**Background**
Robotics laboratories and builders of mobile robots want their arms to handle tools and objects made for people. Two-jaw grippers can't turn an object in the grasp. They need a dexterous robotic right hand with five digits, a driven wrist and its forearm, which they fit to their own arms or stand on a table.

**Goals**
- 21 joints, 17 of them driven. The wrist tilts at least 35 degrees each way.
- The thumb meets the index and middle fingers pad to pad.
- 9 N at a fingertip and 6.5 N at the thumb's.
- A moving payload of 2 kg held against the palm, and a static load of 15 kg hanging from four hooked fingers.
- A digit goes from straight to fully bent in 0.3 s, unloaded.
- Every fingertip senses pressure up to 20 N.
- Worn drive parts in the digits can be replaced in the laboratory with hand tools.

**Constraints**
- Fingers at most 20 mm wide beyond the knuckles, to enter handles and triggers.
- Wrist axis to middle fingertip at most 220 mm; mounting face to fingertip at most 540 mm; forearm within 100 mm square, without its plug.
- At most 1,535 g with the table stand. On the stand it withstands a 2 N push at the fingertips.
- Mounting: four M4 screws on a 50 mm square, as on the customers' adapters.
- 24 V DC, 65 W at most, and CAN FD, through one XT30 2+2 connector. The host's emergency stop cuts the supply.
- Dry rooms, 10 to 35 °C.
- 200 a year, at a making cost of at most 4,000 euros.

The maker is a small precision firm with its own machining and assembly. Suppliers nearby offer casting, sheet metal, moulding in plastic and rubber, printing in several materials, springs, gears, extrusions, surface treatment and electronics.

The designer's answer:

**Seventeen motors, and fingers 20 mm wide**

Nine newtons at the middle of a straight finger's pad, 91 mm from the knuckle, ask for 0.82 N m there. A bus servo of 0.75 N m measures 23 x 12 x 27 mm without its ears. The fingers are 16 mm deep, so it can't lie inside one. Sixteen servos in the palm would take most of its room and add 320 g for the wrist to lift. They go into the forearm and pull cords.

Twelve servos drive the spread, knuckle and middle joint of four fingers, and four drive the thumb. The seventeenth motor is the wrist's. Each finger's end joint follows its middle joint 1:1 through a crossed cord, which saves four servos. Ready-made servos with driver and encoder inside also suit the cost aim better than separate gearmotors, drives and encoders.

**Pulling both ways across a moving wrist**

One cord and a return spring per joint would halve the cords, but every grip would then work against the spring. I wind two cords opposite ways on each spool, so the servo drives both ways. Only the coupled end joints have return springs.

Bare cords over wrist pulleys would tie all sixteen drives to the wrist's angle. Each cord therefore runs in its own PTFE tube with a steel coil in its wall, which takes the reaction to the pull. The 32 tubes cross in two rows close to the wrist's axis.

A taut cord holds its tube's ferrule down on a hollow tension screw. When a cord slackens, a small spring lifts the ferrule and takes up about 5 mm.

**How small a spool may be**

I assume that the tubes lose a quarter of the pull. With a knuckle pulley of 7 mm radius, a 5 mm spool gives 0.75 x 7/5 x 0.75 = 0.79 N m at stall, which falls short. A 3.7 mm spool gives 1.06 N m and still leaves speed: 87 degrees of knuckle take 165 degrees of spool, or 0.22 s at 750 degrees a second.

A stalled servo pulls 0.75 / 0.0037 = 203 N, against 900 N at which the 0.7 mm UHMWPE braid breaks, or about half that at a knot. That is too much to hang on the servo's output alone, so a ball bearing in a plate carries the spool's outer end.

**The hook**

Fifteen kilograms put 37.5 N on each finger. With the bar midway along the first link, 19 mm from the knuckle, that is 0.71 N m, or two thirds of stall. The bar must stay within 1.06 / 37.5 = 28 mm of the knuckle, or the knuckle's own servo can't hold it. Four knuckle servos at two thirds of 1.1 A and the wrist at its rated 1.4 A draw about 52 W, before converter losses.

**One finger, used four times**

All four fingers are alike, which gives batches of 800 links instead of 200. Their places and angles are set by pockets in one 3 mm palm frame of 7075.

The first two links are milled from 7075 as channels open to the back, so cords and sensor lead can be laid in before a cover closes them. The widest is 17 mm. Hardened pins run in flanged plain bushes. At the middle joint a stalled cord brings 152 N, of which the nearer bush takes about 110 N over 2 x 2.5 mm: 22 MPa.

Link covers, fingertips, palm shells and caps are PA12, sintered from powder. Injection tools for so many shapes would weigh on 200 hands a year. Bearing seats in the fingertips are machined afterwards. The fingertips' pads are moulded silicone over bought pressure arrays that read to 20 N.

**A thumb that turns to face the fingers**

A plain hinge at the palm's edge would only close the thumb sideways. Its base has two crossing axes, yaw and side swing. Yaw covers 70 degrees, and the knuckle's axis is turned 45 degrees on the metacarpal, toward the fingers. At the middle of the thumb's pad, 91 mm from the base, 6.5 N need 0.59 N m; the 8 mm base pulleys give 0.75 x 8/3.7 x 0.75 = 1.2 N m.

**Tilting the wrist without blocking the tubes**

A servo on the wrist's axis would stand where the tubes pass. A standard-size servo sits lower and works through a 12.8 mm crank, a 76 mm rod and a 16 mm lever. That gives at least 1.6 x 16/12.8 = 2.0 N m rated. Two kilograms in an object 60 mm thick, held against the palm, have their centre 72 mm from the axis. They need 1.4 N m and leave 0.6 for the hand's own weight.

Dowels in grooves stop the wrist 2 degrees past its range, where the linkage is still 2 mm short of dead centre. A stalled servo can put about 750 N in the rod there.

**A forearm that opens with the hand on**

Two laser-cut 6061 rails carry the servos and the hand. Four milled racks with four servos each join them like rungs. An extruded tube would make a neat skin, but it can't come off over a palm about 100 mm wide. The skin is two bent 0.5 mm aluminium shells, held by the rims of foot and cap.

A 40 mm fan blows in low at the back, and the air leaves high up. Half its free flow of 11 m³/h carries off 1.8 W/K, so 65 W would warm the air by 35 K. With the walls' share I estimate 24 K.

Sixteen stalled servos would draw 16 x 1.1 x 12 = 211 W, so the controller lowers their torque limits to keep to 65 W.

The stand is a cross of 10 mm acrylic, 200 mm wide over its ends, with the four mounting screws in its arms. A full plate of 170 mm would weigh 335 g; the cross weighs 98 g and stands wider. At 15.5 N of weight it tips at 15.5 x 100/495 = 3.1 N. The bare 80 mm foot would tip at little more than 1 N.

**Leads**

Each bank of eight servos plugs into its own hub board; the main board lies in the foot. Fingertip leads run inside the links, under clips in the covers, to a board in the palm. A single lead crosses the wrist beside the tubes.

**Order of assembly, and changing a cord**

1. Digits are pinned together from the root outward with their cords, then screwed to the palm frame.
2. Servo banks, wrist drive and rails are joined and set into the foot.
3. The hand is lowered on, and the two wrist cheeks close round its axles.
4. Tubes are bonded, cords hitched and tensioned, and the hand is run in.
5. Shells, covers and caps follow, and then the warning label.

To change a cord, the joint is bent until the cord's anchor screw lies under a hole in the fork. The screw comes out and the hinge pin stays in. The thumb's yaw needs a punch instead, and the spread cords end in knots in the sides of the knuckle blocks.

**Check against the brief**

- Joints: met, 21 with 17 driven. Wrist: met, 40 degrees each way against 35.
- Pinch: missed. I estimate the pads' flat seats 34 degrees off parallel at the index finger and 45 at the middle finger, which isn't pad to pad. The thumb rises to fingers that bend above its base, so tilt and twist alone can't lay the pads flat. About 40 of its end joint's 85 degrees must go backward past straight, with tilt and twist worked out anew to suit, and the pinch be tested. The thumb doesn't reach the little finger.
- Tip forces: met by calculation for short times. The middle joint governs, as it bends the end joint too: 9 N need 0.67 of its 0.84 N m. A fingertip holds only about 3.7 N without end.
- 2 kg: to be tested. An object 60 mm thick and a hand of 600 g take up to 1.94 of the wrist's rated 2.0 N m, with little left for bending the 32 tubes. Their stiffness and the fingers' grip have to be worked out, and the wrist may need a stronger servo. 15 kg: to be tested, for short times and with the bar near the knuckles; about 7 kg can stay on, and more only with the brakes named below.
- Speed: 0.25 s at the servos' unloaded speed, to be tested.
- Touch: met by the arrays' rating of 20 N; what they read through the pads is to be tested and calibrated.
- Service: partly missed. Cords change with hand tools. Bushes lie behind pressed pins, so a small screw press, not drawn yet, must come with the hand, to push pins and bushes out and in. But tubes are bonded. Removable ferrules must hold them; the ferrules' room has to be worked out.
- Sizes: met, with fingers 17 mm wide (limit 20), 199 mm from wrist to tip (220), 485 mm overall (540) and a forearm about 85 mm across its screw heads (100).
- Mass: missed, at an estimated 1,580 g with the stand. The pieces come to 1,506 g, the tubes with their steel coils to about 35 g, and cords, leads and the boards' components to about 40 g. Racks and rails must lose the last 45 g, and about 10 g more to make up for the gaiter named below; where they can spare it has to be worked out.
- Push on the stand: to be tested once the hand is lighter. By calculation it now takes 3.1 N upright. With the wrist fully tilted, even a hand of 600 g with its centre 90 mm from the wrist leaves about 2.7 N. At 1,535 g, 3.0 and 2.6 N remain. A stand 170 mm wide would leave 2.1 N there, too close to 2 N to count on.
- Mounting and connector: met, with four M4 threads on a 50 mm square and one XT30 2+2 for 24 V and CAN FD. Emergency stop: met, as all power comes through that connector. Power: limited by the controller, to be tested. Temperature: to be tested at 35 °C, where the air inside would reach about 59 °C; the servos' maker has to confirm their rating for that.
- Cost: not costed, so the 4,000 euros aren't shown; parts and assembly have to be priced for 200 a year. Bought servos, like fingers and few moulds serve it.

Weak spots that I accept, unless a change or a question is named:
- There are no brakes, so a load falls when the supply is cut. A label on the front cover and the manual forbid anyone to be under a held load, and call for a sling round heavy ones. The manual limits long holds to the 3.7 N and 7 kg given above. Neither point is settled: the buyer has still to say whether loads may fall, and how long the full ones must be held. If this falls short, spools and wrist need brakes.
- Encoders sit at the servos and don't see the cords stretch.
- The wrist's opening is unguarded between its cheeks, and nothing is sealed, which suits dry rooms only. A folded gaiter of fabric-backed rubber, from cap to palm, must keep fingers out at every tilt; its folds have to be worked out, and its drag on the wrist is to be tested.
- At a wrist stop, a stall loads each of the servo bracket's two M3 screws with about 2.4 kN, close to the 2.9 kN proof load of class 8.8. All M3 cap screws are therefore of class 12.9, good for 4.9 kN, so that none can be mixed up.

Five changes are still to be made, and the model below shows none of them: the thumb that bends past straight, removable ferrules, the screw press, lighter racks and rails, and the gaiter. All five hold up its release, as do the open sums and tests and the buyer's answers.

design.py (build123d, millimetres) builds the pieces and their assembly, and ends with product, the parts list, where each made piece names the folder of its shop programs. Its other words: bodies: what moves as one, the first standing still; joins: how the copies of a body hold; joints: a tree, each at 0 in the pose drawn; stops: copies that meet at the end of a range; loops: pins that close a linkage; couples: gears, screws, belts and cables; springs: their two ends; cables: drawn only; order: each copy with the way it comes from, and how far; show: about six seconds of the product at work; carries: the load of its use; yearly: how many are made in a year; spec: the ratings, loads, sizes and flows of such a product; drives: what moves each axis; tools: tool points with their payload; harnesses: wires and cables with their ends, holds and runs, cut to length. Part 1 of 4:

FILE: design.py
"""Tendon-driven right hand with 21 joints, 17 of them driven, on its forearm and display plate."""
import functools
import math
from types import SimpleNamespace as Sizes

from build123d import *


# ---- Shop sizes
CORNER = 2.1  # inside corner left by a 4 mm cutter
PRESS_SEAT = {1.5: 1.49, 2: 1.99, 3: 2.985, 4: 3.985}  # reamed for m6 dowels; tighter, and the 7075 forks would yield
RING_BOND = 0.025  # room for retaining compound round a ball bearing; a press fit would take its running play
LEAD_IN = 0.3  # chamfer at the mouth of a reamed hole
PITCH = {1.6: 0.35, 2: 0.4, 2.5: 0.45, 3: 0.5, 4: 0.7}  # ISO metric coarse
CLEAR = {1.6: 1.9, 2: 2.4, 2.5: 2.9, 3: 3.4, 4: 4.5}  # clearance holes
SINK = 2.24  # head of an ISO 10642 screw, in diameters

# ---- Display plate and foot
PLATE_W, PLATE_T, PLATE_ARM = 200, 10, 16  # a cross, as wide as a square on its ends
PLATE_RECESS_D, PLATE_RECESS, WASHER = 10, 5, Sizes(bore=4.3, d=9, t=0.8)  # ISO 7089 M4
ARM_W, ARM_R = 80, 10  # section of the forearm
FOOT_H = 38
FOOT_WALL, FOOT_FLOOR, FOOT_PAD_W = 1.6, 1.5, 31
FOOT_UNDERCUT = (8.5, 19)  # lightens the pads under the rails' screws
RIM_T, RIM_H = 0.8, 2  # rims of foot and cap that keep the covers
LIP_X = 38  # lips of the foot and wings of the deck back them from inside
MOUNT_HOLES = [(x, y) for x in (-25, 25) for y in (-25, 25)]  # four M4 on a 50 square
MOUNT_BOSS_D, MOUNT_BOSS_H = 8, 8
BOARD_POSTS = [(0, -26), (-16, 0), (16, 0), (-9, 26)]
POST_D, POST_H = 6, 15
MOUNT_DOWEL_D, MOUNT_DOWEL_DEEP = 3, 5  # two locate the hand on an arm's adapter, under the first and the last post
SOCKET_X = 12
SOCKET_W, SOCKET_H, SOCKET_L, PLUG_L = 15, 5.6, 14.6, 12  # XT30 2+2
SOCKET_Y = -38  # its mouth
PORT_W, PORT_H = 17, 7.4
BOARD_T = 1.6
SOCKET_Z = POST_H + BOARD_T + SOCKET_H / 2
FOOT_SCREWS = [(-10, 25), (10, 25)]  # y, z in each side
CLINCH = Sizes(d=7.9, h=2, hole=5.4, shank=0.9)  # M4 self-clinching nuts in the rails
MAIN_BOARD = (62, 73)
SOCKET_PIN_Y, SOCKET_PIN_X, SOCKET_PIN_HOLE = SOCKET_Y + 13.1, (-0.5, 4.5), 1.9  # power pins, as on the XT30PW
SOCKET_LEG_Y, SOCKET_LEG_X = SOCKET_PIN_Y - 10, 7  # its two anchor legs
MAIN_SOCKETS = {"lower bank": ("J2", 26, -5), "upper bank": ("J3", 26, 8), "wrist": ("J4", -24.5, -4.5), "palm": ("J5", -25, 8), "fan": ("J6", -12.5, 33)}

# ---- Forearm frame
RAIL_X, RAIL_T, RAIL_W = 33, 3, 39
RAIL_Z0, RAIL_Z1 = PLATE_T + FOOT_FLOOR, 280
RAIL_WINDOW_W, RAIL_FOOT_WINDOW = 29, (16, 28)
RAIL_WINDOWS = [(42, 82), (90, 142), (150, 194), (202, 238)]
BAR_Z = [(below[1] + above[0]) / 2 for below, above in zip(RAIL_WINDOWS, RAIL_WINDOWS[1:])]
TIE_SLOT, TIE_BRIDGE, TIE_Y = (3.6, 2.2), 3, 5.5  # two slots take each cable tie
BUMPER = Sizes(d=8, tip=6.7, h=2.5, y=14)  # rubber, squeezed 0.1 between rail and cover beside the seam
BANK_Z = (110, 174)  # output axes of the two servo banks
SERVO_X = [(k - 1.5) * 15 for k in range(4)]
SERVO = Sizes(w=12, up=6, down=17, bottom=0.5, ear=19.5, ear_t=1.5, top=27.5, holes=(8.5, -19.5), ears=32, spline=4.9, spline_h=3.5, lead=4)
SPLINE_TEETH, SPLINE_DEEP, SPLINE_PLAY = 25, 0.25, 0.05  # 25T servo spline
RACK_T, RACK_TOP, RACK_BOTTOM, RACK_LEG, RACK_LEG_W = 5, 19.5, -22, -40, 5
RACK_WINDOW_W, RACK_RELIEF_W, RACK_RELIEF = 60, 50, 1.5
RACK_SHELF_T, RACK_SHELF_X, RACK_SHELF_Y = 3, 30, 36.2
LEAD_NOTCH = Sizes(w=10.5, deep=2.6, shift=4.5)  # between the ears' threads: a servo goes in so far aside, with its lead in the notch, and slides home
RACK_SLOT = Sizes(length=11, w=5.6, y=-23.2, z=12.8)  # in shelf and plate, for the cooling air
RACK_POST = Sizes(x=30.8, z=8.5, d=4, thread=3.4)  # two carry the spool bearer
RACK_END_HOLES = (12, -19.7)
RACK_Y = SERVO.ear - RACK_T / 2
HUB_BOARD = (65.5, 40)
HUB_HOLE_X = RAIL_X - RACK_LEG_W / 2
HUB_NOTCH_X, HUB_SOCKET_Y, HUB_TRUNK = 27, 13, (28.3, -6)
DECK_Z, DECK_T, DECK_Y = 241, 5, 38
DECK_SCREW_Y, DECK_WING_Y = 8, (21.6, 26.5)
DECK_ROD_X, DECK_ROD_Y, DECK_LEAD_WINDOW = (22.5, 28), 4, (-25, -3, -8.5, 8.5)
BRIDGE_T, BRIDGE_LEG_T, BRIDGE_Z0, BRIDGE_Y, BRIDGE_RELIEF = 2, 5, 265, 14, 0.5
BRIDGE_LEG_Y, BRIDGE_STRIP_Y = -6, -9

# ---- Tendons
CORD_D, CORD_HOLE = 0.7, 1.1  # heat-set UHMWPE braid that breaks at 900 N; a stalled servo pulls 203 N
CORD_EXIT_R, CORD_EXIT_DEEP = 3, 1.5  # where a cord turns as it leaves a hole, it lies in a bell mouth
TUBE_D = 1.6  # PTFE, bore 0.9, with a close-wound stainless coil in its wall that bears the cord's pull
TUBE_SEAT_D, TUBE_SEAT_DEEP, THUMB_SEAT_DEEP = 1.7, 4.5, 2.5  # both ends of a tube are etched, and bonded into their seats
TUBE_ROWS = {side: [((k - 7.5) * pitch, y) for k in range(16)] for side, pitch, y in ((-1, 3.2, -11), (1, 2.5, 1.5))}  # front and rear, in the tube bridge
YOKE_TUBE_PITCH, YOKE_TUBE_Y = 2.3, 1.5  # and where they enter the palm
WRIST_LEAD_X, WRIST_LEAD_HOLE = -23, 4
GROMMET = Sizes(bore=2.4, d=6, lip=1)
SPOOL_R, SPOOL_FLANGE_D, SPOOL_GROOVE, SPOOL_GAP = 3.7, 13, 2.25, 0.3
SPOOL_PIN_R, DEAD_TURNS = 4.9, 2  # each cord is hitched to a smooth pin, behind turns that never unwind
FLANGE_T, FLANGE_H = 0.5, 0.6  # of all pulleys; the height is above the cord's middle
SPOOL_L = 2 * SPOOL_GROOVE + 3 * FLANGE_T
SPOOL_JOURNAL = Sizes(d=5.99, length=3.3, well=4.1, seat=4.6)  # the spool's screw lies in a well inside it
SPOOL_BEARING = Sizes(bore=6, outside=10, width=3, seat=10 + RING_BOND, flange_d=11.2, flange=0.6)  # MF106, 218 N static; it takes 128 N of a stalled flexing cord, the servo 75 N
BEARER = Sizes(t=1.5, r=6.5, web=3)  # holds four of them; its struts bear under the shelf, against which the cords pull
BEARER_Y = BEARER.t - RACK_SHELF_Y  # its back
GROOVE_Y = {pull: -SERVO.top - SPOOL_GAP - SPOOL_L / 2 - pull * (SPOOL_GROOVE + FLANGE_T) / 2 for pull in (1, -1)}  # the flexing cord lies next to the bearing
TENSION_X = 3.75
TENSION_AT = [(x + pull * TENSION_X, y) for x in SERVO_X for pull, y in GROOVE_Y.items()]  # each screw stands in line with its groove
TENSION = Sizes(thread=3, length=14, flats=4, head_h=6.5, relief=1, relief_d=2.3, flare=1.8, out=3, bore=2.05, bore_deep=5.7)  # it backs out 6 mm further
# A taut cord holds its tube's ferrule down on the tension screw. When the other cord of the pair stretches, the spring lifts it, and takes up 5 mm of slack.
FERRULE = Sizes(pilot_d=2, pilot=5.5, d=2.8, flange_d=4, flange=0.6)
TAKE_UP = Sizes(wire=0.4, d=3.9, coils=5.5, free=9.5, fitted=4.2)  # 5.9 N seated, 1.4 N when lifted 4 mm
FERRULE_H = TAKE_UP.fitted + FERRULE.flange
NUT_H, LOCK_NUT_H = 2.4, 1.5  # M3
PULLEY_W = 2.5
SLIT_D, SLIT_UNDER, HORN_R = 12, 1.6, 1.5  # a saw cut with rounded horns bares the anchor pin, which goes through the spliced eyes of both cords
DRIVE_PIN, DRIVE_PIN_L = 1.5, 5  # DIN 1472 and DIN 1473
# In a link, the anchor pin is the smooth tip of a screw. With the joint bent until it lies under the hole in the fork, it is drawn out and frees the cords.
ANCHOR_SCREW = Sizes(thread=2, length=2.3, key=0.9, key_deep=1.2, access=2.2)
IDLER_R, IDLER_W = 3, 3.2

# ---- Covers, cap and wrist
COVER_T, COVER_W, COVER_SEAM = 0.5, 77.8, 0.3
LABEL = Sizes(w=50, h=30, t=0.2, z=150)  # warns that a held load falls when the supply is cut
VENT = Sizes(w=3, length=30, count=8, pitch=7, z=170)  # the air leaves high in the rear cover
FAN = Sizes(w=40, t=10, holes=32, hole=3.5, bore=37.4, hub=21, blades=7, strut=(3.8, 2), lead=1.2, z=25)  # blows in low in the rear cover
GRILLE_PITCH, GRILLE = 4.5, (20, 30, 35, 37, 37, 35, 30, 20)  # lengths of the slots before it
COVER_R = ARM_R - (ARM_W - COVER_W) / 2
CAP_Z0, CAP_Z1, CAP_Z2 = 244, 254, 282  # foot of the band, foot and top of the slope
CAP_TOP_D, CAP_TOP_R, CAP_BLEND = 46, 4, 1.2  # the corners sharpen toward the top
CAP_WALL = 1.6
CAP_SCREW_X, CAP_SCREW_Y, CAP_RECESS_D = 15, 31, 7.5
CAP_SEAT_Z = 251.5
COVER_Z = PLATE_T + FOOT_H - RIM_H
COVER_H = CAP_Z0 + RIM_H - COVER_Z - 0.5
WRIST_Z = 296
CHEEK_R, CHEEK_W, CHEEK_T = 12, 30, 8
CHEEK_SCREWS = [(9, 273), (-2, 269)]
CHEEK_DOWEL, CHEEK_DOWEL_HOLE = (0, 255), (3.05, 2.7)
CHEEK_POCKET = Sizes(y=(3.5, 13), z=(251, 264), deep=2.5)  # for lightness, either side of the dowel
LUG_X0, LUG_X1, LUG_R = 24, 31.5, 10
YOKE_Z0, YOKE_Z1, YOKE_FRONT, YOKE_SLOT_Y = 10, 18, -11, -5.5
YOKE_PAD_X, YOKE_PAD_Y, YOKE_SEAT_Z = 18, 8.5, 5  # the two seats of the palm frame
YOKE_SCREWS, YOKE_DOWEL = {3: (27, 11.8), 2.5: (20.6, 14.6)}, (29, 15.9)  # x, z in each seat, by thread
FRAME_DOWEL = Sizes(d=2, sunk=4.2, hole=2.05, deep=2)  # pressed into yoke and thumb bracket, blind in the frame
WRIST_STOP = Sizes(r=9.25, d=3, sunk=3.5, groove=3.6, deep=2.3)  # a dowel in each cheek runs in a groove of the yoke
AXLE = Sizes(d=6, press=6.02, journal=5.99, collar_d=8, collar=0.3, inside=7, outside=5, edge=0.5)  # the journal slides out of its bearing
AXLE_SHIM = 0.2  # chosen at fitting, to take up the end float
WRIST_BEARING = Sizes(bore=6, outside=13, width=5, seat=13 + RING_BOND)  # 686
CRANK_R, LEVER_R, ROD_L = 12.8, 16, 76  # at both stops the linkage is 2 mm short of dead centre, and a stalled servo puts 750 N at most in the rod
CRANK_T, CRANK_HUB_R, CRANK_FLOOR_R, EYE_R = 10, 5, 5.1, 4.5
ROD_X, ROD_T, ROD_W, ROD_SET = 25.3, 4, 5, 2  # the shank is set back at its lower eye, to pass the crank's hub
ROD_SLOT, ROD_PIN = 4.2, Sizes(d=4, length=10, slip=4.02)  # both eyes lie in forks, on hardened pins
BUSH = Sizes(bore=4.03, d=5.53, seat=5.5, length=4)  # sized after pressing
# The yoke's lever is a sector about the wrist's axis, whose end never leaves the cap, so that no gap closes on a finger
SECTOR = Sizes(r=21, x=21, y=8.5, root_r=6.1, top=7.2, end=-70, slot_floor=7, slot_angle=-42, room=0.5)
CAP_LIP = Sizes(x=(19, 33.5), y=19.6, t=1.2, z=286.5)  # closes on the sector
SET_SCREW = Sizes(d=2, length=3, x=29.45)  # locks the upper pin
WRIST_SERVO = Sizes(z=221, w=20, up=10.1, down=30.3, below=26.7, top=10, collar=1.6, ear_t=2.5, ears=54.5, holes=(14.65, -34.85), across=5, spline=5.9, spline_h=3.8)  # standard servo case
CRANK_GAP, CRANK_SCREW = 0.5, Sizes(hole=3.2, well=6.2, seat=5)
CRANK_X = ROD_X - CRANK_T / 2
WRIST_SERVO_X = CRANK_X - CRANK_GAP - WRIST_SERVO.collar - WRIST_SERVO.top
BRACKET_T, BRACKET_W, BRACKET_DOWN, BRACKET_SCREW_Y = 8, 28, 39, 10
BRACKET_NOTCH = Sizes(w=6, deep=4)  # the servo's lead passes here as it goes in

# ---- Digit joints: a hardened pin, pressed into the one piece, runs in two flanged plain bushes of the other
BUSH_FLANGE, BUSH_PLAY, SIDE_PLAY = 0.5, 0.04, 0.05  # the flange stops the bush in its seat and takes the side thrust


def joint(pin, seat, length, flange_d, inner, outer):
    """The bush's sizes, and the two faces of each cheek that holds one."""
    return Sizes(pin=pin, pin_seat=PRESS_SEAT[pin], seat=seat, length=length, flange_d=flange_d, inner=inner, outer=outer, fork=outer + BUSH_FLANGE + SIDE_PLAY)


SMALL, LARGE = joint(2, 3.5, 2.5, 5.5, 3.6, 5.9), joint(3, 4.5, 3, 7.5, 4.5, 7)
SPREAD, BASE = joint(3, 4.5, 3, 7.5, 6.8, 9.3), joint(4, 5.5, 3, 8, 6.9, 9.4)
# Pulleys: radius to the cord's middle, joint, radius of the anchor pin and its angle from the back of the link,
# radius of the drive pins and their angles from the anchor pin, length of the spacer hub
KNUCKLE_PULLEY = Sizes(r=7, joint=LARGE, anchor_r=4.8, anchor=45, pin_r=4.8, pins=(180,), hub=3.2)
JOINT_PULLEY = Sizes(r=5.5, joint=SMALL, anchor_r=3.85, anchor=45, pin_r=3.85, pins=(180,), hub=1.7)
THUMB_PULLEY = Sizes(r=6, joint=LARGE, anchor_r=4.8, anchor=45, pin_r=4.35, pins=(90, 180, 270), hub=3.2)
BASE_PULLEY = Sizes(r=8, joint=BASE, anchor_r=5.8, anchor=110, pin_r=5.8, pins=(60,), hub=0)
YAW_PULLEY = Sizes(**{**vars(BASE_PULLEY), "anchor": 45})
HUB_WALL, RUNNING, PULLEY_PLAY = 1, 0.05, 0.1  # idlers run on the hinge pins; pinned pulleys clear them

# ---- Ranges
WRIST_RANGE, SPREAD_RANGE, KNUCKLE_RANGE, JOINT_RANGE = 80.5, 22.6, 87, 76.9
YAW_RANGE = 70
SWING_RANGE, THUMB_KNUCKLE_RANGE, THUMB_END_RANGE = 42.5, 58.5, 85
OVERTRAVEL = 2  # the controller ends each range; the hard stops lie so much further

# ---- Links: origin on the root hinge, z along the link, -y the gripping side. w and d are half the width and depth.
LINK_WALL, ROOF_T, NOSE_Z, GAP = 1.2, 1.4, 5, 0.3
CORD_NOTCH_Z = 6.7  # at the fingers' knuckles and the thumb's end joint, the fully bent link passes the flexing cord in a notch
PROXIMAL = Sizes(length=38, w=8.5, d=8, r=6, root=LARGE, end=SMALL, pulley=KNUCKLE_PULLEY, side=1, nose=6.5, recess=8.5, bend=KNUCKLE_RANGE, end_r=7, slot=6.85, lid=(10, 29.5), stagger=5.5)
MIDDLE = Sizes(length=33, w=8, d=8, r=6, root=SMALL, end=SMALL, pulley=JOINT_PULLEY, side=-1, nose=5.6, recess=7, bend=JOINT_RANGE, end_r=7, slot=7.3, lid=(9, 24.5), stagger=3.5)
THUMB_PROXIMAL = Sizes(length=33, w=10.5, d=10.5, r=8, root=LARGE, end=LARGE, pulley=THUMB_PULLEY, side=1, nose=9, recess=9.5, bend=THUMB_KNUCKLE_RANGE, end_r=9, slot=9.1, lid=(11, 22.6), stagger=2)
DISTAL = Sizes(length=32, w=8, d=8, r=6.5, root=SMALL, pulley=JOINT_PULLEY, side=1, nose=6.1, recess=7, bend=JOINT_RANGE, pad_z=8.6, pad_y=-1.5)
THUMB_DISTAL = Sizes(length=40, w=10, d=9.5, r=7.5, root=LARGE, pulley=THUMB_PULLEY, side=-1, nose=7, recess=9, bend=THUMB_END_RANGE, pad_z=11.5, pad_y=-2.5)
LID_Y, LID_FLOOR, LID_GAP, LID_SCREW_IN = 1.5, 1.2, 0.25, 1.7
CLIP_Y, CLIP_D, CLIP_W, CLIP_L = 2.5, 1.5, 3.2, 2  # holds the sensor lead under each link cover
ANCHOR = (-2.3, 19.75)  # y, z of the drum that anchors the crossed cord; turning it sets the fingertip
DRUM = Sizes(flats=5, length=6.1, core=3.6, groove=(0.8, 4.6), hole_z=3.9, screw_x=7.9)
TIP_ROOM, PRINT_PLAY = 0.5, 0.2  # round the pulley of a sintered link; allowed on each of its cheeks
TONGUE = Sizes(w=8, t=1, length=0.6)  # tucks the root of a tip pad in
PAD_KEY = Sizes(x=5.8, w=1, z=1, length=6, neck=1.4, h=2.8)  # a barbed key either side of the sensor holds the root down
ARRAY = Sizes(w=9.6, length=14.4, t=2, sunk=0.5, edge=1.4, tail=2.2)  # 6 x 12 cells with their readout
PEG_D, PEG_H, PEG_NECK, PEG_BARB = 2, 2.5, 1, 0.4  # barbed pegs button the pads on
SPRING = Sizes(wire=0.6, r=5.5, pitch=0.62, turns=3, splay=7.1, leg=6.8, preload=28, x=-3.3)  # 5.6 to 21 N mm, 1030 MPa at full curl
ARBOR = Sizes(d=9.2, barrel=2.4, flange_d=12, length=2.9)  # the flange keeps the coil on; the joint idler is as long
ROOF_END_W = 4.2  # half the width of a cover's end, which the spring's leg bears on

# ---- Knuckles
BLOCK_W, BLOCK_R, BLOCK_EDGE = 10, 8.5, 6  # half the width, cheek radius, radius of the long edges
BLOCK_TOP, BLOCK_BOTTOM = -7.9, -18.5  # of its base, from the knuckle's axis
SPREAD_DROP = 14
SPREAD_ARM, LEAD_HOLE = 7, 3.5
KNOT_D, KNOT_DEEP, KNOT_RISE = 2.8, 4.6, 2.6  # a spread cord's knot lies in a hole in each side
SPREAD_WAY = 3.2  # a spread cord swings free up to the level of the axis, and so keeps its lever
BLOCK_TUBE_X, BLOCK_TUBE_Y = 3.1, 4.6
MOUNT_W, MOUNT_TOP, MOUNT_BOTTOM, MOUNT_R, MOUNT_WINDOW = 9, -7, -14, 4.5, 5  # from the spread axis
MOUNT_SCREW_Z = (MOUNT_TOP + MOUNT_BOTTOM) / 2
FINGER_Y = 8
# Spread axis (x, z), lean of the mount, and the pose: lean of the finger, knuckle bend, bend of both outer joints
FINGERS = [Sizes(name="little", x=-41.5, z=352, fan=-11, lean=-17.5, knuckle=0, curl=0),
           Sizes(name="ring", x=-20.5, z=366, fan=-2, lean=1, knuckle=1, curl=0),
           Sizes(name="middle", x=5.5, z=378, fan=0, lean=5, knuckle=3, curl=2),
           Sizes(name="index", x=35, z=372.5, fan=3, lean=7, knuckle=5, curl=2)]

# ---- Thumb base
THUMB_AT, THUMB_TILT = (33, -13, 337.5), 24
THUMB_POSE = Sizes(yaw=30, swing=-3, knuckle=50, end=2)
YAW_LOW = 30
GIMBAL = Sizes(w=12, h=16.5, t=6, window=12.5, bow_in=9.5, bow_out=14, bow_w=4, seat=BASE_PULLEY.r, edge=2, lug=2.5)  # halves: across, along the yaw axis, along the thumb
META_L, META_D, META_TWIST = 32, 24, 45
META_HOLE = Sizes(d=2.4, deep=3, z=17, angle=70)  # in its underside
META_NOSE, META_NECK, META_FLAT, META_ROOT_SLOT, META_END_SLOT = 6.5, 16, 10.5, 9.5, 12
META_WAIST = (8.7, 10)  # clears the yoke over the swing
META_TUBE_X, META_TUBE_Y, META_LEAD_HOLE, META_CORD_WAY = 2, 2.6, 2.5, 1.8
ARM_EYE_R, ARM_ROOT_R, ARM_T = 6, 3, 2.5
EYE_SCREW = Sizes(angle=-48, length=3)  # in the lower eye; its tip keeps the bush from turning
PUNCH_NOTCH = Sizes(r=7, angle=-5)  # in the lower eye; a punch reaches the yaw's anchor pin through it
THUMB_WALL = Sizes(x0=3, x1=8, knee=14.5, front=19, foot_x=-3, foot_z=-9)  # the bracket's back wall, and its wider foot
YAW_ANCHOR = Sizes(turn=-30, x0=-18.5, x1=-14.2, wall=1.7)  # seats of the yaw's tubes, each on a tangent of the pulley
YAW_STOP = Sizes(r=8.5, d=3, groove=2 * CORNER, deep=2.3, sweep=50)  # a dowel in the upper arm meets the end of a groove in the yoke, and a shoulder of its bow
YAW_STOP_ANGLE = 180 - YAW_LOW - YAW_RANGE - OVERTRAVEL  # it lies right behind the thumb at the yaw's high stop
YAW_STOP_AT = polar(YAW_STOP.r, YAW_STOP_ANGLE)
THUMB_SCREWS, THUMB_DOWELS = [(5.5, 10), (5.5, -17), (0, -13)], [(5.5, 3.5), (5.5, -7)]  # outward, and along the yaw axis
UPPER_ARM_Z = GIMBAL.h + SIDE_PLAY + BUSH_FLANGE
LOWER_ARM_Z = -UPPER_ARM_Z - PULLEY_W
YAW_CORD_Z = -GIMBAL.h - PULLEY_W / 2

# ---- Palm
FRAME_T, FRAME_POCKET = 3, 0.5
FRAME_Y = FINGER_Y + SPREAD.outer - FRAME_POCKET
FRAME_OUTLINE = [(-31.5, 303.5), (-23, 303.5), (-20.5, 306), (20.5, 306), (23, 303.5), (31.5, 303.5), (31.5, 314), (38, 323), (46, 345), (45.5, 366), (26, 368), (17, 372), (-6, 372), (-14, 360), (-30, 359), (-33, 347), (-49.5, 343.5), (-49, 338.5), (-43.5, 328), (-37.5, 318), (-31.5, 315)]
FRAME_WINDOWS = [(-28, 21, 327, 347), (-7, 22, 351, 359)]  # x and z limits
TACTILE_BOARD, TACTILE_T, TACTILE_AT = (46, 20), 1, (-3, 329)
TACTILE_SOCKETS = {"little": ("J1", -19.6, -3, 270), "ring": ("J2", -16, 6.6, 180), "middle": ("J3", -5, 6.6, 180), "thumb": ("J4", 5.5, 6.6, 180), "index": ("J5", 16, 6.6, 180), "forearm": ("J6", -11, -6.6, 0)}
PALM_TIE = (-12.5, 310)  # the palm lead is tied to the frame
BOARD_SPACER = Sizes(bore=2.2, d=5, t=1)  # keeps the board's vias off the frame
TACTILE_HOLES = [(-3, -6), (19.5, -6)]
SHELL_WALL, SHELL_SEAM_Y, SHELL_BACK_Y = 1.4, -1.5, 22
FACE_Y, FACE_TURN = -17.5, 3.5  # the palm's face, thicker toward the thumb
# The palm's outline (x, z): at its widest, and the matching point on the edge of its face
PALM = [((-20, 311), (-19, 315)), ((0, 311), (0, 315)), ((20, 311), (17, 315)), ((34, 312), (28, 317)), ((42, 324), (35, 326)), ((49, 341), (40, 341)),
        ((50, 356), (40, 353)), ((48.5, 367), (37, 362)), ((43, 374), (34, 366)), ((35, 377.5), (29, 369)), ((28, 376.5), (24, 371)), ((21, 376), (18, 372)),
        ((13, 380.5), (11, 373)), ((6, 383), (4, 373)), ((-1, 380), (-2, 372)), ((-9, 374), (-9, 369)), ((-20, 371), (-17, 365)), ((-27, 367), (-24, 361)),
        ((-33, 360), (-30, 357)), ((-41, 356.5), (-36, 353)), ((-48, 352), (-43, 348)), ((-51, 342), (-46.5, 340)), ((-47, 329), (-44, 329)), ((-41, 317.5), (-38.5, 319)), ((-33, 311.5), (-31, 315))]
PALM_LAYERS = [(FACE_Y, 1), (-16.3, 0.65), (-13, 0.33), (-8, 0.1), (-2, 0), (5, 0), (12, 0), (17.5, 0.02), (20.5, 0.1), (SHELL_BACK_Y, 0.3)]  # y, and the share of the way in to the face's edge
PAD_OUTLINE = [(-44.5, 341), (-38, 349.5), (-24, 358), (-10, 366), (4, 370), (17, 369), (22, 364), (18, 350), (12, 335), (5, 321), (-10, 319), (-27, 321.5), (-38, 330)]
PAD_T, PAD_SUNK = 1.4, 0.5
RIB_COUNT, RIB_PITCH, RIB_Z0, RIB_SLANT, RIB_H, RIB_R = 7, 7, 324.5, 8, 1.2, 3.2
PAD_PEGS = [(-39, 340), (-28, 350.5), (-14, 358.5), (2, 365), (13, 364), (11, 342), (2, 326), (-14, 324), (-28, 327), (-14, 339)]
PAD_FLOOR, WEB_T, WEB_Y = 1.8, 1.6, -10  # the shell under the pad, and the webs behind it
PALM_WEBS = [((-6.8, 311), (-6.8, 364)), ((-22, 311), (-22, 366)), ((-50, 332), (-6.8, 332)), ((-52, 346), (8, 346)), ((8, 346), (20.5, 365))]
LOBE_R, LOBE_TOP = 7.8, 27  # the shell's lobe over the thumb's upper bearing
SHELL_STANDOFF, STANDOFF_L = (-35, 322), 28
SHELL_POSTS, POST_WEB = [(-6.8, 364), (20.5, 365)], (2, 10.4)
LOBE_SCREW = Sizes(z=-9, post_r=2.4, post=12, boss_r=3.4, well_d=4.2, well=3.5)  # holds the lobe to the index finger's mount

UP = (Align.CENTER, Align.CENTER, Align.MIN)
X, Y, Z = Vector(1, 0, 0), Vector(0, 1, 0), Vector(0, 0, 1)


# ======================================================================== features
def polar(r, degrees):
    return r * math.cos(math.radians(degrees)), r * math.sin(math.radians(degrees))


def point(place, p=(0, 0, 0)):
    return (place * Pos(Vector(p))).position


def direction(place, v):
    return point(place, v) - point(place)


def aim(at, z, x=None):
    """A place with its z axis, and its x axis, along those directions."""
    return Plane(origin=at, x_dir=x, z_dir=z).location


def side_view(x=0.0):
    """Sketch in (y, z), extrude toward +x."""
    return Plane.YZ.offset(x)


def front_view(y=0.0):
    """Sketch in (x, z), extrude toward -y."""
    return Plane.XZ.offset(-y)


def span(u0, u1, v0, v1, r=0.0, mode=Mode.ADD):
    """A rectangle between limits, in the open sketch."""
    with Locations(((u0 + u1) / 2, (v0 + v1) / 2)):
        if r:
            RectangleRounded(abs(u1 - u0), abs(v1 - v0), r, mode=mode)
        else:
            Rectangle(abs(u1 - u0), abs(v1 - v0), mode=mode)


def outline(points, mode=Mode.ADD):
    """A polygon in the open sketch."""
    area = sum(a[0] * b[1] - a[1] * b[0] for a, b in zip(points, points[1:] + points[:1]))
    Polygon(*(points if area > 0 else points[::-1]), align=None, mode=mode)


def eye(r, corners, centre=(0, 0)):
    """A circle with tangents to the first and last of the corners, which run anticlockwise."""
    def touch(p, way):
        u, v = p[0] - centre[0], p[1] - centre[1]
        du, dv = polar(r, math.degrees(math.atan2(v, u) + way * math.acos(r / math.hypot(u, v))))
        return centre[0] + du, centre[1] + dv
    with Locations(centre):
        Circle(r)
    outline([centre, touch(corners[0], -1), *corners, touch(corners[-1], 1)])


def hole(at, along, d, depth, mouth=0.0):
    """A flat-bottomed hole, with a 90 degree mouth of that diameter."""
    with Locations(Plane(origin=at, z_dir=along)):
        Cylinder(d / 2, depth, align=UP, mode=Mode.SUBTRACT)
        if mouth:
            Cone(mouth / 2, d / 2, (mouth - d) / 2, align=UP, mode=Mode.SUBTRACT)


def reamed(at, along, d, depth):
    hole(at, along, d, depth, d + 2 * LEAD_IN)


def tapped(at, along, d, depth):
    """A blind thread; the core hole runs three pitches deeper."""
    hole(at, along, d, depth)
    hole(at, along, d - PITCH[d], depth + 3 * PITCH[d])


def sunk(at, along, d, depth):
    hole(at, along, CLEAR[d], depth, SINK * d)


def tube_seat(at, along, depth, seat=TUBE_SEAT_DEEP):
    """A stepped seat: the tube ends in it, and the cord goes on."""
    hole(at, along, TUBE_SEAT_D, seat)
    hole(at, along, CORD_HOLE, depth)


def cord_exit(at, along, d=CORD_HOLE):
    """The bell mouth of a cord's hole."""
    r = CORD_EXIT_R
    with BuildSketch(Plane(at, Plane(at, z_dir=along).x_dir, -Plane(at, z_dir=along).y_dir)) as mouth:
        span(0, d / 2 + r, 0, CORD_EXIT_DEEP)
        with Locations((d / 2 + r, CORD_EXIT_DEEP)):
            Circle(r, mode=Mode.SUBTRACT)
    revolve(mouth.sketch, Axis(at, along), mode=Mode.SUBTRACT)


def tie_slots(*middles):
    """A bridge between two slots at each place, in the open sketch."""
    with Locations(*middles), GridLocations(TIE_BRIDGE + TIE_SLOT[1], 0, 2, 1):
        SlotOverall(*TIE_SLOT, rotation=90, mode=Mode.SUBTRACT)


def spline_points(d):
    return [polar(d / 2 - SPLINE_DEEP * (k % 2), k * 180 / SPLINE_TEETH) for k in range(2 * SPLINE_TEETH)]


def peg():
    with BuildPart() as barbed:
        r = PEG_D / 2
        revolve(turned([(0, 0), (r, 0), (r, PEG_NECK), (r + PEG_BARB, PEG_NECK), (r + PEG_BARB, PEG_NECK + 0.3), (r - 0.2, PEG_H), (0, PEG_H)]), Axis.Z)
    return barbed.part


def turned(points):
    """The half section (radius, z) of a round piece."""
    with BuildSketch(Plane.XZ) as section:
        outline(points)
    return section.sketch


# ======================================================================== forearm
def make_display_plate():
    with BuildPart() as plate:
        with BuildSketch() as cross:  # its arms run under the four screws
            for turn in (45, 135):
                SlotOverall(math.sqrt(2) * (PLATE_W - PLATE_ARM) + PLATE_ARM, PLATE_ARM, rotation=turn)
            fillet([v for v in cross.vertices() if abs(v.X * v.Y) < 1], 2 * CORNER)
        extrude(amount=PLATE_T)
        for x, y in MOUNT_HOLES:
            hole((x, y, 0), Z, CLEAR[4], PLATE_T)
            hole((x, y, 0), Z, PLATE_RECESS_D, PLATE_RECESS)
    return plate.part


def make_foot():
    inside, pad = ARM_W / 2 - FOOT_WALL, RAIL_X + RAIL_T
    with BuildPart() as foot:
        with BuildSketch():
            RectangleRounded(ARM_W, ARM_W, ARM_R)
        extrude(amount=FOOT_H)
        with BuildSketch(Plane.XY.offset(FOOT_FLOOR)):  # the rails stand against its sides
            RectangleRounded(2 * inside, 2 * inside, ARM_R - FOOT_WALL)
            for s in (-1, 1):
                outline([(s * pad, -FOOT_PAD_W / 2), (s * pad, FOOT_PAD_W / 2), (s * inside, FOOT_PAD_W / 2 + 4), (s * inside, -FOOT_PAD_W / 2 - 4)], Mode.SUBTRACT)
            fillet([v for v in vertices() if abs(v.Y) < FOOT_PAD_W / 2 + 5], 2 * CORNER)
        extrude(amount=FOOT_H, mode=Mode.SUBTRACT)
        with BuildSketch(Plane.XY.offset(FOOT_UNDERCUT[0])):
            RectangleRounded(2 * inside, 2 * inside, ARM_R - FOOT_WALL)
        extrude(amount=FOOT_UNDERCUT[1] - FOOT_UNDERCUT[0], mode=Mode.SUBTRACT)
        with BuildSketch(Plane.XY.offset(FOOT_H - RIM_H)):  # rebate for the covers
            RectangleRounded(ARM_W - 2 * RIM_T, ARM_W - 2 * RIM_T, ARM_R - RIM_T)
            Rectangle(2 * LIP_X, FOOT_PAD_W, mode=Mode.SUBTRACT)
        extrude(amount=RIM_H, mode=Mode.SUBTRACT)
        with Locations(*MOUNT_HOLES):
            Cylinder(MOUNT_BOSS_D / 2, MOUNT_BOSS_H, align=UP)
        with Locations(*BOARD_POSTS):
            Cylinder(POST_D / 2, POST_H, align=UP)
        for x, y in MOUNT_HOLES:
            hole((x, y, 0), Z, 4, MOUNT_BOSS_H)
        for x, y in BOARD_POSTS:
            tapped((x, y, POST_H), -Z, 2.5, 5.2)
        for x, y in (BOARD_POSTS[0], BOARD_POSTS[-1]):
            reamed((x, y, 0), Z, MOUNT_DOWEL_D, MOUNT_DOWEL_DEEP)
        for s in (-1, 1):
            for y, z in FOOT_SCREWS:
                sunk((s * ARM_W / 2, y, z), -s * X, 4, ARM_W / 2 - pad)
        with BuildSketch(front_view(-inside)):
            with Locations((SOCKET_X, SOCKET_Z)):
                RectangleRounded(PORT_W, PORT_H, CORNER)
        extrude(amount=FOOT_WALL, mode=Mode.SUBTRACT)
    return foot.part


RAIL_HOLES = [(s * RACK_Y, z + dz) for z in BANK_Z for dz in RACK_END_HOLES for s in (-1, 1)] + [(s * DECK_SCREW_Y, DECK_Z + DECK_T / 2) for s in (-1, 1)]


def make_rail():
    with BuildPart() as rail:
        with BuildSketch(side_view()) as face:
            span(-RAIL_W / 2, RAIL_W / 2, RAIL_Z0, DECK_Z + DECK_T)
            span(-CHEEK_W / 2, CHEEK_W / 2, DECK_Z, RAIL_Z1)
            fillet([v for v in face.vertices() if abs(v.X) < RAIL_W / 2 - 1 and v.Y < RAIL_Z1 - 1], 2 * CORNER)
            for z0, z1 in [RAIL_FOOT_WINDOW, *RAIL_WINDOWS]:
                span(-RAIL_WINDOW_W / 2, RAIL_WINDOW_W / 2, z0, z1, 2 * CORNER, Mode.SUBTRACT)
            tie_slots(*[(s * TIE_Y, z) for z in BAR_Z for s in (-1, 1)])
        extrude(amount=RAIL_T)
        for d, places in ((CLINCH.hole, [(y, z + PLATE_T) for y, z in FOOT_SCREWS]), (CLEAR[2.5], RAIL_HOLES), (CLEAR[4], CHEEK_SCREWS), (PRESS_SEAT[3], [CHEEK_DOWEL])):
            for y, z in places:
                hole((0, y, z), X, d, RAIL_T)
    return rail.part


BEARER_SCREWS = [(s * RACK_POST.x, RACK_POST.z) for s in (-1, 1)]


def make_servo_rack():
    back = RACK_T - SERVO.ear
    with BuildPart() as rack:
        with BuildSketch(front_view(back)):
            span(-RAIL_X, RAIL_X, RACK_LEG, RACK_TOP)
            span(-RACK_WINDOW_W / 2, RACK_WINDOW_W / 2, -SERVO.down - 0.2, SERVO.up + 0.2, CORNER, Mode.SUBTRACT)
            span(RACK_LEG_W - RAIL_X, RAIL_X - RACK_LEG_W, 2 * RACK_LEG, RACK_BOTTOM, 2 * CORNER, Mode.SUBTRACT)
            with Locations(*[((left + right) / 2, 0) for left, right in zip(SERVO_X, SERVO_X[1:])]):
                with Locations((0, -SERVO.down)):
                    RectangleRounded(LEAD_NOTCH.w, 2 * LEAD_NOTCH.deep, CORNER, mode=Mode.SUBTRACT)
                with Locations((0, RACK_SLOT.z)):
                    SlotOverall(RACK_SLOT.length, RACK_SLOT.w, mode=Mode.SUBTRACT)
        extrude(amount=RACK_T)
        with BuildSketch(Plane.XY.offset(RACK_TOP)):  # shelf for the tension screws
            span(-RACK_SHELF_X, RACK_SHELF_X, -RACK_SHELF_Y, back)
            with Locations(*[(x, RACK_SLOT.y) for x in SERVO_X]):
                SlotOverall(RACK_SLOT.length, RACK_SLOT.w, mode=Mode.SUBTRACT)
        extrude(amount=-RACK_SHELF_T)
        with BuildSketch(front_view(-SERVO.ear)), Locations(*BEARER_SCREWS):
            Circle(RACK_POST.d / 2)
        extrude(amount=-BEARER_Y - SERVO.ear)
        for x, z in BEARER_SCREWS:
            tapped((x, BEARER_Y, z), Y, 1.6, RACK_POST.thread)
        with BuildSketch(front_view(back)):  # it is thinner between the threads of its two ends
            Rectangle(RACK_RELIEF_W, -2 * RACK_LEG)
        extrude(amount=RACK_RELIEF, mode=Mode.SUBTRACT)
        for x in SERVO_X:
            for z in SERVO.holes:
                hole((x, back, z), -Y, 2, RACK_T)
        for x, y in TENSION_AT:
            hole((x, y, RACK_TOP), -Z, TENSION.thread, RACK_SHELF_T)
        for s in (-1, 1):
            for z in RACK_END_HOLES:
                tapped((s * RAIL_X, -RACK_Y, z), -s * X, 2.5, 5.8)
            tapped((s * HUB_HOLE_X, -RACK_Y, RACK_LEG), Z, 2, 4.2)
    return rack.part


def make_spool_bearer():
    b = BEARER
    with BuildPart() as bearer:
        with BuildSketch(front_view(BEARER_Y)):
            span(SERVO_X[0], SERVO_X[-1], -b.web / 2, b.web / 2)
            for x in SERVO_X:
                with Locations((x, 0)):
                    Circle(b.r)
                span(x + TENSION_X - b.web / 2, x + TENSION_X + b.web / 2, 0, RACK_TOP - RACK_SHELF_T)
            for x, screw in zip((SERVO_X[0], SERVO_X[-1]), BEARER_SCREWS):
                SlotCenterPoint((Vector(x, 0) + Vector(screw)) / 2, screw, RACK_POST.d + 2 * GAP)
        extrude(amount=b.t)
        for x in SERVO_X:
            hole((x, BEARER_Y, 0), -Y, SPOOL_BEARING.seat, b.t)
        for x, z in BEARER_SCREWS:
            hole((x, BEARER_Y, z), -Y, CLEAR[1.6], b.t)
    return bearer.part


def make_spool():
    j = SPOOL_JOURNAL
    with BuildPart() as spool:
        Cylinder(j.d / 2, SPOOL_L + j.length, align=UP)
        chamfer(spool.edges().sort_by(Axis.Z)[-1], LEAD_IN)
        Cylinder(SPOOL_FLANGE_D / 2, SPOOL_L, align=UP)
        with BuildSketch(Plane.XZ):
            for z in (FLANGE_T, 2 * FLANGE_T + SPOOL_GROOVE):
                span(SPOOL_R - CORD_D / 2, SPOOL_FLANGE_D, z, z + SPOOL_GROOVE)
        revolve(axis=Axis.Z, mode=Mode.SUBTRACT)
        with BuildSketch():
            outline(spline_points(SERVO.spline + SPLINE_PLAY))
        extrude(amount=SERVO.spline_h - SPOOL_GAP, mode=Mode.SUBTRACT)
        hole((0, 0, 0), Z, CLEAR[2], j.seat)
        hole((0, 0, j.seat), Z, j.well, SPOOL_L)
        hole((-SPOOL_PIN_R, 0, 0), Z, PRESS_SEAT[DRIVE_PIN], SPOOL_L)
    return spool.part


def make_tension_screw():
    t = TENSION
    with BuildPart() as screw:
        revolve(turned([(0, -t.length), (t.thread / 2 - LEAD_IN, -t.length), (t.thread / 2, LEAD_IN - t.length), (t.thread / 2, -t.relief), (t.relief_d / 2, -t.relief),
                        (t.relief_d / 2, 0), (0, 0)]), Axis.Z)
        with BuildSketch():
            RegularPolygon(t.flats / 2, 6, major_radius=False)
        extrude(amount=t.head_h)
        hole((0, 0, t.head_h), -Z, t.bore, t.bore_deep)
        hole((0, 0, -t.length), Z, CORD_HOLE, t.length + t.head_h, t.flare)
    return screw.part


def ferrule_outside():
    """Diameters and levels; the shoulder lies on z = 0."""
    f = FERRULE
    return [(f.pilot_d - LEAD_IN, -f.pilot), (f.pilot_d, LEAD_IN - f.pilot), (f.pilot_d, 0), (f.d, 0), (f.d, TAKE_UP.fitted), (f.flange_d, TAKE_UP.fitted), (f.flange_d, FERRULE_H)]


def make_tube_ferrule():
    with BuildPart() as ferrule:
        revolve(turned([(0, -FERRULE.pilot), *[(d / 2, z) for d, z in ferrule_outside()], (0, FERRULE_H)]), Axis.Z)
        tube_seat((0, 0, FERRULE_H), -Z, FERRULE_H + FERRULE.pilot)
    return ferrule.part


def make_take_up_spring():
    return make_sleeve(TAKE_UP.d - 2 * TAKE_UP.wire, TAKE_UP.d, TAKE_UP.fitted)


BRACKET_X = WRIST_SERVO_X - BRACKET_T / 2
CAP_SCREWS = [(sx * CAP_SCREW_X, sy * CAP_SCREW_Y) for sy in (-1, 1) for sx in (-1, 1)]


def make_deck():
    with BuildPart() as deck:
        with BuildSketch() as plan:
            quarter = [(RAIL_X, DECK_WING_Y[0]), *[(LIP_X, y) for y in DECK_WING_Y], (31.5, DECK_WING_Y[1]), (19, DECK_Y), (12, DECK_Y), (8, 31)]
            half = [(x, -y) for x, y in quarter[::-1]] + quarter
            outline(half + [(-x, -y) for x, y in half])
            outline([(-29, -13), (29, -13), (29, -22), (25, -27), (-25, -27), (-29, -22)], Mode.SUBTRACT)  # front tubes
            x0, x1 = DECK_ROD_X
            outline([(-29, 13), (x0, 13), (x0, DECK_ROD_Y), (x1, DECK_ROD_Y), (x1, 23), (25, 27), (-25, 27), (-29, 22)], Mode.SUBTRACT)  # rear tubes and pushrod
            span(*DECK_LEAD_WINDOW, mode=Mode.SUBTRACT)  # palm lead
            fillet(plan.vertices(), CORNER)
        extrude(amount=DECK_T)
        for x, y in CAP_SCREWS:
            hole((x, y, 0), Z, 3, DECK_T)
        for s in (-1, 1):
            hole((BRACKET_X, s * BRACKET_SCREW_Y, 0), Z, CLEAR[3], DECK_T)
            for y in (-DECK_SCREW_Y, DECK_SCREW_Y):
                tapped((s * RAIL_X, y, DECK_T / 2), -s * X, 2.5, 5.8)
    return deck.part


WRIST_SERVO_HOLES = [(s * WRIST_SERVO.across, z) for z in WRIST_SERVO.holes for s in (-1, 1)]


def make_servo_bracket():
    w, top = WRIST_SERVO, DECK_Z - WRIST_SERVO.z
    with BuildPart() as bracket:
        with BuildSketch(side_view()):
            span(-BRACKET_W / 2, BRACKET_W / 2, -BRACKET_DOWN, top)
            span(-w.w / 2 - 0.5, w.w / 2 + 0.5, -w.down - 0.5, w.up + 0.5, CORNER, Mode.SUBTRACT)
            with Locations((0, -w.down)):
                RectangleRounded(BRACKET_NOTCH.w, 2 * BRACKET_NOTCH.deep, CORNER, mode=Mode.SUBTRACT)
        extrude(amount=-BRACKET_T)
        for y, z in WRIST_SERVO_HOLES:
            hole((0, y, z), -X, 3, BRACKET_T)
        for s in (-1, 1):
            tapped((-BRACKET_T / 2, s * BRACKET_SCREW_Y, top), -Z, 3, 6)
    return bracket.part


def make_wrist_crank():
    with BuildPart() as crank:
        with BuildSketch():
            SlotCenterPoint((CRANK_R / 2, 0), (CRANK_R, 0), 2 * CRANK_HUB_R)
        extrude(amount=CRANK_T)
        with BuildSketch(Plane.XY.offset(CRANK_T / 2)):  # the fork
            span(0, 2 * CRANK_R, -CRANK_R, CRANK_R)
            Circle(CRANK_FLOOR_R, mode=Mode.SUBTRACT)
        extrude(amount=ROD_SLOT / 2, both=True, mode=Mode.SUBTRACT)
        with BuildSketch():
            outline(spline_points(WRIST_SERVO.spline + SPLINE_PLAY))
        extrude(amount=WRIST_SERVO.spline_h - CRANK_GAP, mode=Mode.SUBTRACT)
        hole((0, 0, 0), Z, CRANK_SCREW.hole, CRANK_T)
        hole((0, 0, CRANK_SCREW.seat), Z, CRANK_SCREW.well, CRANK_T)
        reamed((CRANK_R, 0, 0), Z, PRESS_SEAT[ROD_PIN.d], CRANK_T)
    return crank.part


def make_pushrod():
    with BuildPart() as rod:
        with BuildSketch() as plan:
            outline([(ROD_SET - ROD_W / 2, 0), (ROD_SET + ROD_W / 2, 0), (ROD_W / 2, ROD_L), (-ROD_W / 2, ROD_L)])
            with Locations((0, 0), (0, ROD_L)):
                Circle(EYE_R)
            fillet([v for v in plan.vertices() if 1 < v.Y < ROD_L - 1], 2 * CORNER)
        extrude(amount=ROD_T)
        for y in (0, ROD_L):
            reamed((0, y, ROD_T), -Z, BUSH.seat, ROD_T)
    return rod.part


def make_tube_bridge():
    with BuildPart() as bridge:
        with BuildSketch(front_view()):
            span(-RAIL_X, RAIL_X, BRIDGE_Z0, RAIL_Z1)
            span(BRIDGE_LEG_T - RAIL_X, RAIL_X - BRIDGE_LEG_T, BRIDGE_Z0, RAIL_Z1 - BRIDGE_T, mode=Mode.SUBTRACT)
            for s in (-1, 1):  # the cheeks seat on the rails alone
                span(s * (LUG_X1 - 0.5), s * RAIL_X, RAIL_Z1 - BRIDGE_RELIEF, RAIL_Z1, mode=Mode.SUBTRACT)
        extrude(amount=BRIDGE_Y, both=True)
        with BuildSketch(side_view()):  # the left leg is only as wide as its threads need
            span(-BRIDGE_Y, BRIDGE_LEG_Y, BRIDGE_Z0, RAIL_Z1 - BRIDGE_T)
        extrude(amount=-RAIL_X, mode=Mode.SUBTRACT)
        with BuildSketch(Plane.XY.offset(RAIL_Z1)):  # way for the pushrod and the yoke's sector, through the plate
            span(SECTOR.x - SECTOR.room, RAIL_X - BRIDGE_LEG_T, BRIDGE_STRIP_Y, 2 * BRIDGE_Y, CORNER)
            span(ROD_X, 2 * RAIL_X, BRIDGE_STRIP_Y, 2 * BRIDGE_Y)
        extrude(amount=-BRIDGE_T - GAP, mode=Mode.SUBTRACT)
        with BuildSketch(side_view(RAIL_X)) as way:  # and over the right leg
            with Locations((0, WRIST_Z)):
                Circle(SECTOR.r + SECTOR.room)
            span(BRIDGE_STRIP_Y, 2 * BRIDGE_Y, BRIDGE_Z0, WRIST_Z, mode=Mode.INTERSECT)
            fillet(way.vertices().sort_by(Axis.Y)[0], CORNER)
        extrude(amount=-BRIDGE_LEG_T, mode=Mode.SUBTRACT)
        for x, y in TUBE_ROWS[-1] + TUBE_ROWS[1]:  # the tubes slide in these as the wrist bends
            for z, way in ((RAIL_Z1, -Z), (RAIL_Z1 - BRIDGE_T, Z)):
                hole((x, y, z), way, TUBE_SEAT_D, BRIDGE_T, TUBE_SEAT_D + 2 * LEAD_IN)
        hole((WRIST_LEAD_X, 0, RAIL_Z1), -Z, WRIST_LEAD_HOLE, BRIDGE_T)
        for s in (-1, 1):
            for y, z in CHEEK_SCREWS:
                hole((s * RAIL_X, y, z), -s * X, 4, BRIDGE_LEG_T)
    return bridge.part

def make_right_cheek():
    out, inner, b = ARM_W / 2, ARM_W / 2 - CHEEK_T, WRIST_BEARING
    with BuildPart() as cheek:
        with BuildSketch(side_view(inner)):
            eye(CHEEK_R, [(-CHEEK_W / 2, CAP_Z2), (-CHEEK_W / 2, CAP_Z0), (CHEEK_W / 2, CAP_Z0), (CHEEK_W / 2, CAP_Z2)], (0, WRIST_Z))
        extrude(amount=CHEEK_T)
        with BuildSketch(front_view()):  # seat on the rail, and the rim over the covers
            span(inner, RAIL_X + RAIL_T, CAP_Z0, RAIL_Z1)
            span(inner, out - RIM_T, CAP_Z0, CAP_Z0 + 2 * RIM_H + 1)
        extrude(amount=CHEEK_W, both=True, mode=Mode.SUBTRACT)
        with BuildSketch(side_view(RAIL_X + RAIL_T)):
            for s in (-1, 1):
                span(*(s * y for y in CHEEK_POCKET.y), *CHEEK_POCKET.z, 1.5 * CORNER)
        extrude(amount=CHEEK_POCKET.deep, mode=Mode.SUBTRACT)
        reamed((inner, 0, WRIST_Z), X, b.seat, b.width)
        hole((inner, 0, WRIST_Z), X, b.outside - 2, b.width + 0.8)  # the shoulder touches the outer ring only
        for y, z in CHEEK_SCREWS:
            hole((out, y, z), -X, CLEAR[4], CHEEK_T)
        hole((RAIL_X + RAIL_T, *CHEEK_DOWEL), X, *CHEEK_DOWEL_HOLE)
        reamed((inner, 0, WRIST_Z + WRIST_STOP.r), X, PRESS_SEAT[WRIST_STOP.d], WRIST_STOP.sunk)
    return cheek.part


def make_left_cheek():
    with BuildPart() as cheek:
        mirror(make_right_cheek(), Plane.YZ)
    return cheek.part


def make_wrist_axle():
    a = AXLE
    with BuildPart() as axle:
        revolve(turned([(0, -a.inside), (a.press / 2, -a.inside), (a.press / 2, 0), (a.collar_d / 2, 0), (a.collar_d / 2, a.collar), (a.journal / 2, a.collar),
                        (a.journal / 2, a.collar + a.outside), (0, a.collar + a.outside)]), Axis.Z)
        ends = axle.edges().filter_by(GeomType.CIRCLE).sort_by(Axis.Z)
        chamfer([ends[0], ends[-1]], a.edge)
    return axle.part


def make_front_cover():
    with BuildPart() as cover:
        with BuildSketch():
            RectangleRounded(COVER_W, COVER_W, COVER_R)
            RectangleRounded(COVER_W - 2 * COVER_T, COVER_W - 2 * COVER_T, COVER_R - COVER_T, mode=Mode.SUBTRACT)
            span(-ARM_W, ARM_W, -COVER_SEAM / 2, ARM_W, mode=Mode.SUBTRACT)
        extrude(amount=COVER_H)
    return cover.part


COVER_SLOTS = ([((k - (VENT.count - 1) / 2) * VENT.pitch, VENT.z, VENT.length) for k in range(VENT.count)]  # x, z, length
               + [((k - (len(GRILLE) - 1) / 2) * GRILLE_PITCH, FAN.z, length) for k, length in enumerate(GRILLE)])
FAN_HOLES = [(sx * FAN.holes / 2, sy * FAN.holes / 2) for sx in (-1, 1) for sy in (-1, 1)]


def make_rear_cover():
    with BuildPart() as cover:
        add(make_front_cover())
        with BuildSketch(front_view()):
            for x, z, length in COVER_SLOTS:
                with Locations((x, z)):
                    SlotOverall(length, VENT.w, rotation=90)
            with Locations((0, FAN.z)), Locations(*FAN_HOLES):
                Circle(CLEAR[3] / 2)
        extrude(amount=ARM_W, mode=Mode.SUBTRACT)
    return cover.part


def make_cap_half():
    def layer(z, depth, inset, r=ARM_R):
        with BuildSketch(Plane.XY.offset(z)) as section:
            RectangleRounded(ARM_W - 2 * inset, depth - 2 * inset, r - inset)
        return section.sketch
    seat = CAP_Z0 + RIM_H
    with BuildPart() as skin:
        loft([layer(CAP_Z0, ARM_W, 0), layer(CAP_Z1, ARM_W, 0), layer(CAP_Z2, CAP_TOP_D, 0, CAP_TOP_R)], ruled=True)
        fillet(skin.faces().sort_by(Axis.Z)[-1].edges(), CAP_BLEND)
    with BuildPart() as cap:
        add(skin.part)
        loft([layer(CAP_Z0, ARM_W, CAP_WALL), layer(CAP_Z1, ARM_W, CAP_WALL), layer(CAP_Z2 - 1.6, CAP_TOP_D + 1, CAP_WALL, CAP_TOP_R)], ruled=True, mode=Mode.SUBTRACT)
        extrude(layer(CAP_Z0, ARM_W, RIM_T), RIM_H, mode=Mode.SUBTRACT)
        with Locations(*[(x, y, seat) for x, y in CAP_SCREWS[:2]]):  # screw wells
            Cylinder(CAP_RECESS_D / 2 + 1.5, CAP_Z2 - seat, align=UP)
        add(skin.part, mode=Mode.INTERSECT)
        for x, y in CAP_SCREWS[:2]:
            hole((x, y, CAP_SEAT_Z), Z, CAP_RECESS_D, CAP_Z2 - CAP_SEAT_Z)
            hole((x, y, seat), Z, CLEAR[3], CAP_SEAT_Z - seat)
        with BuildSketch(Plane.XY.offset(CAP_Z0)):  # it ends at the cheeks, and leaves the wrist open
            span(-ARM_W, ARM_W, -CHEEK_W / 2 - LID_GAP, ARM_W)
            span(-26, 26, -19, 0, CORNER)
        extrude(amount=CAP_Z2 - CAP_Z0, mode=Mode.SUBTRACT)
    return cap.part


def make_rear_cap_half():
    lip = CAP_LIP
    with BuildPart() as cap:
        mirror(make_cap_half(), Plane.XZ)
        with BuildSketch(side_view(lip.x[0])):
            outline([(lip.y, CAP_Z2 - CAP_BLEND), (CAP_TOP_D / 2 + CAP_BLEND / 2, CAP_Z2 - CAP_BLEND), (lip.y + lip.t, lip.z), (lip.y, lip.z)])
        extrude(amount=lip.x[1] - lip.x[0])
        with BuildSketch(Plane.XY.offset(CAP_Z2)):  # way for the yoke's sector
            span(lip.x[0], LUG_X1 + SECTOR.room, 0, lip.y)
        extrude(amount=-2 * CAP_WALL, mode=Mode.SUBTRACT)
    return cap.part


# ======================================================================== digits
def fork_recess(k, x=0.0):
    """What the fork before a link sweeps of its side. The shoulder at the back meets the fork's square corner just past straight."""
    r = k.recess + GAP
    with BuildSketch(side_view(x)) as recess:
        Circle(r)
        for turn in (0, -k.bend - OVERTRAVEL):
            Rectangle(2 * r, 3 * r, rotation=turn, align=(Align.CENTER, Align.MAX))
        Rectangle(3 * r, 2 * k.recess, rotation=OVERTRAVEL, align=(Align.MIN, Align.CENTER))
    return recess.sketch


def beyond_fork(r, z=0.0):
    """What is cut from a fork's end, in the open sketch: it is round at the front, and square at the back, where it stops the next link."""
    span(-3 * r, 3 * r, z, z + 2 * r)
    with Locations((0, z)):
        Circle(r, mode=Mode.SUBTRACT)
    span(0, 3 * r, z, z + r, mode=Mode.SUBTRACT)


def pin_spots(p, side=1):
    """y, z of a pulley's pins in its link, the anchor pin first."""
    return [polar(p.anchor_r, p.anchor), *[polar(p.pin_r, p.anchor - side * angle) for angle in p.pins]]


def pin_holes(p, side, depth, sintered=False):
    """The anchor screw's thread and the drive pins' holes in a link's cheek. A sintered link brings the thread's core hole with it."""
    thread_d = ANCHOR_SCREW.thread - PITCH[ANCHOR_SCREW.thread] * sintered
    for k, (y, z) in enumerate(pin_spots(p, side)):
        hole((0, y, z), side * X, DRIVE_PIN if k else thread_d, depth)


def access_hole(hinge_place, child, depth):
    """The hole in a fork through which the next link's anchor screw comes out."""
    hole(point(hinge_place, (0, 0, child.pulley.anchor_r)), direction(hinge_place, child.side * X), ANCHOR_SCREW.access, depth)


def link_root(k, proud=0.0):
    """Cuts a link's root: the nose, the two cheeks that go into the fork before it, their bushes' seats and the holes of the pulley's pins."""
    with BuildSketch(side_view()) as nose:
        eye(k.nose, [(k.d, NOSE_Z), (k.d + 1, NOSE_Z), (k.d + 1, 2 * k.length), (-k.d - 1, 2 * k.length), (-k.d - 1, NOSE_Z), (-k.d, NOSE_Z)])
    extrude(nose.sketch, k.w + 1, both=True, mode=Mode.INTERSECT)
    for s in (-1, 1):
        extrude(fork_recess(k, s * (k.root.outer + proud)), s * k.w, mode=Mode.SUBTRACT)
        if proud:  # spot face for the flange
            hole((s * k.root.outer, 0, 0), s * X, k.root.flange_d + proud, proud)
        hole((s * k.root.outer, 0, 0), -s * X, k.root.seat, k.root.outer, k.root.seat + LEAD_IN)
    pin_holes(k.pulley, k.side, k.w, proud > 0)


def cord_notch(k):
    """The way for the flexing cord in the gripping side of a link's root, before its pulley."""
    x = k.side * (k.root.inner - CORNER)
    with BuildSketch(front_view()) as notch:
        SlotCenterPoint((x, 0), (x, CORD_NOTCH_Z - CORNER), 2 * CORNER)
    return notch.sketch


def lid_screws(k):
    return [(s * (k.root.inner + LID_SCREW_IN), sum(k.lid) / 2 - s * k.stagger) for s in (-1, 1)]
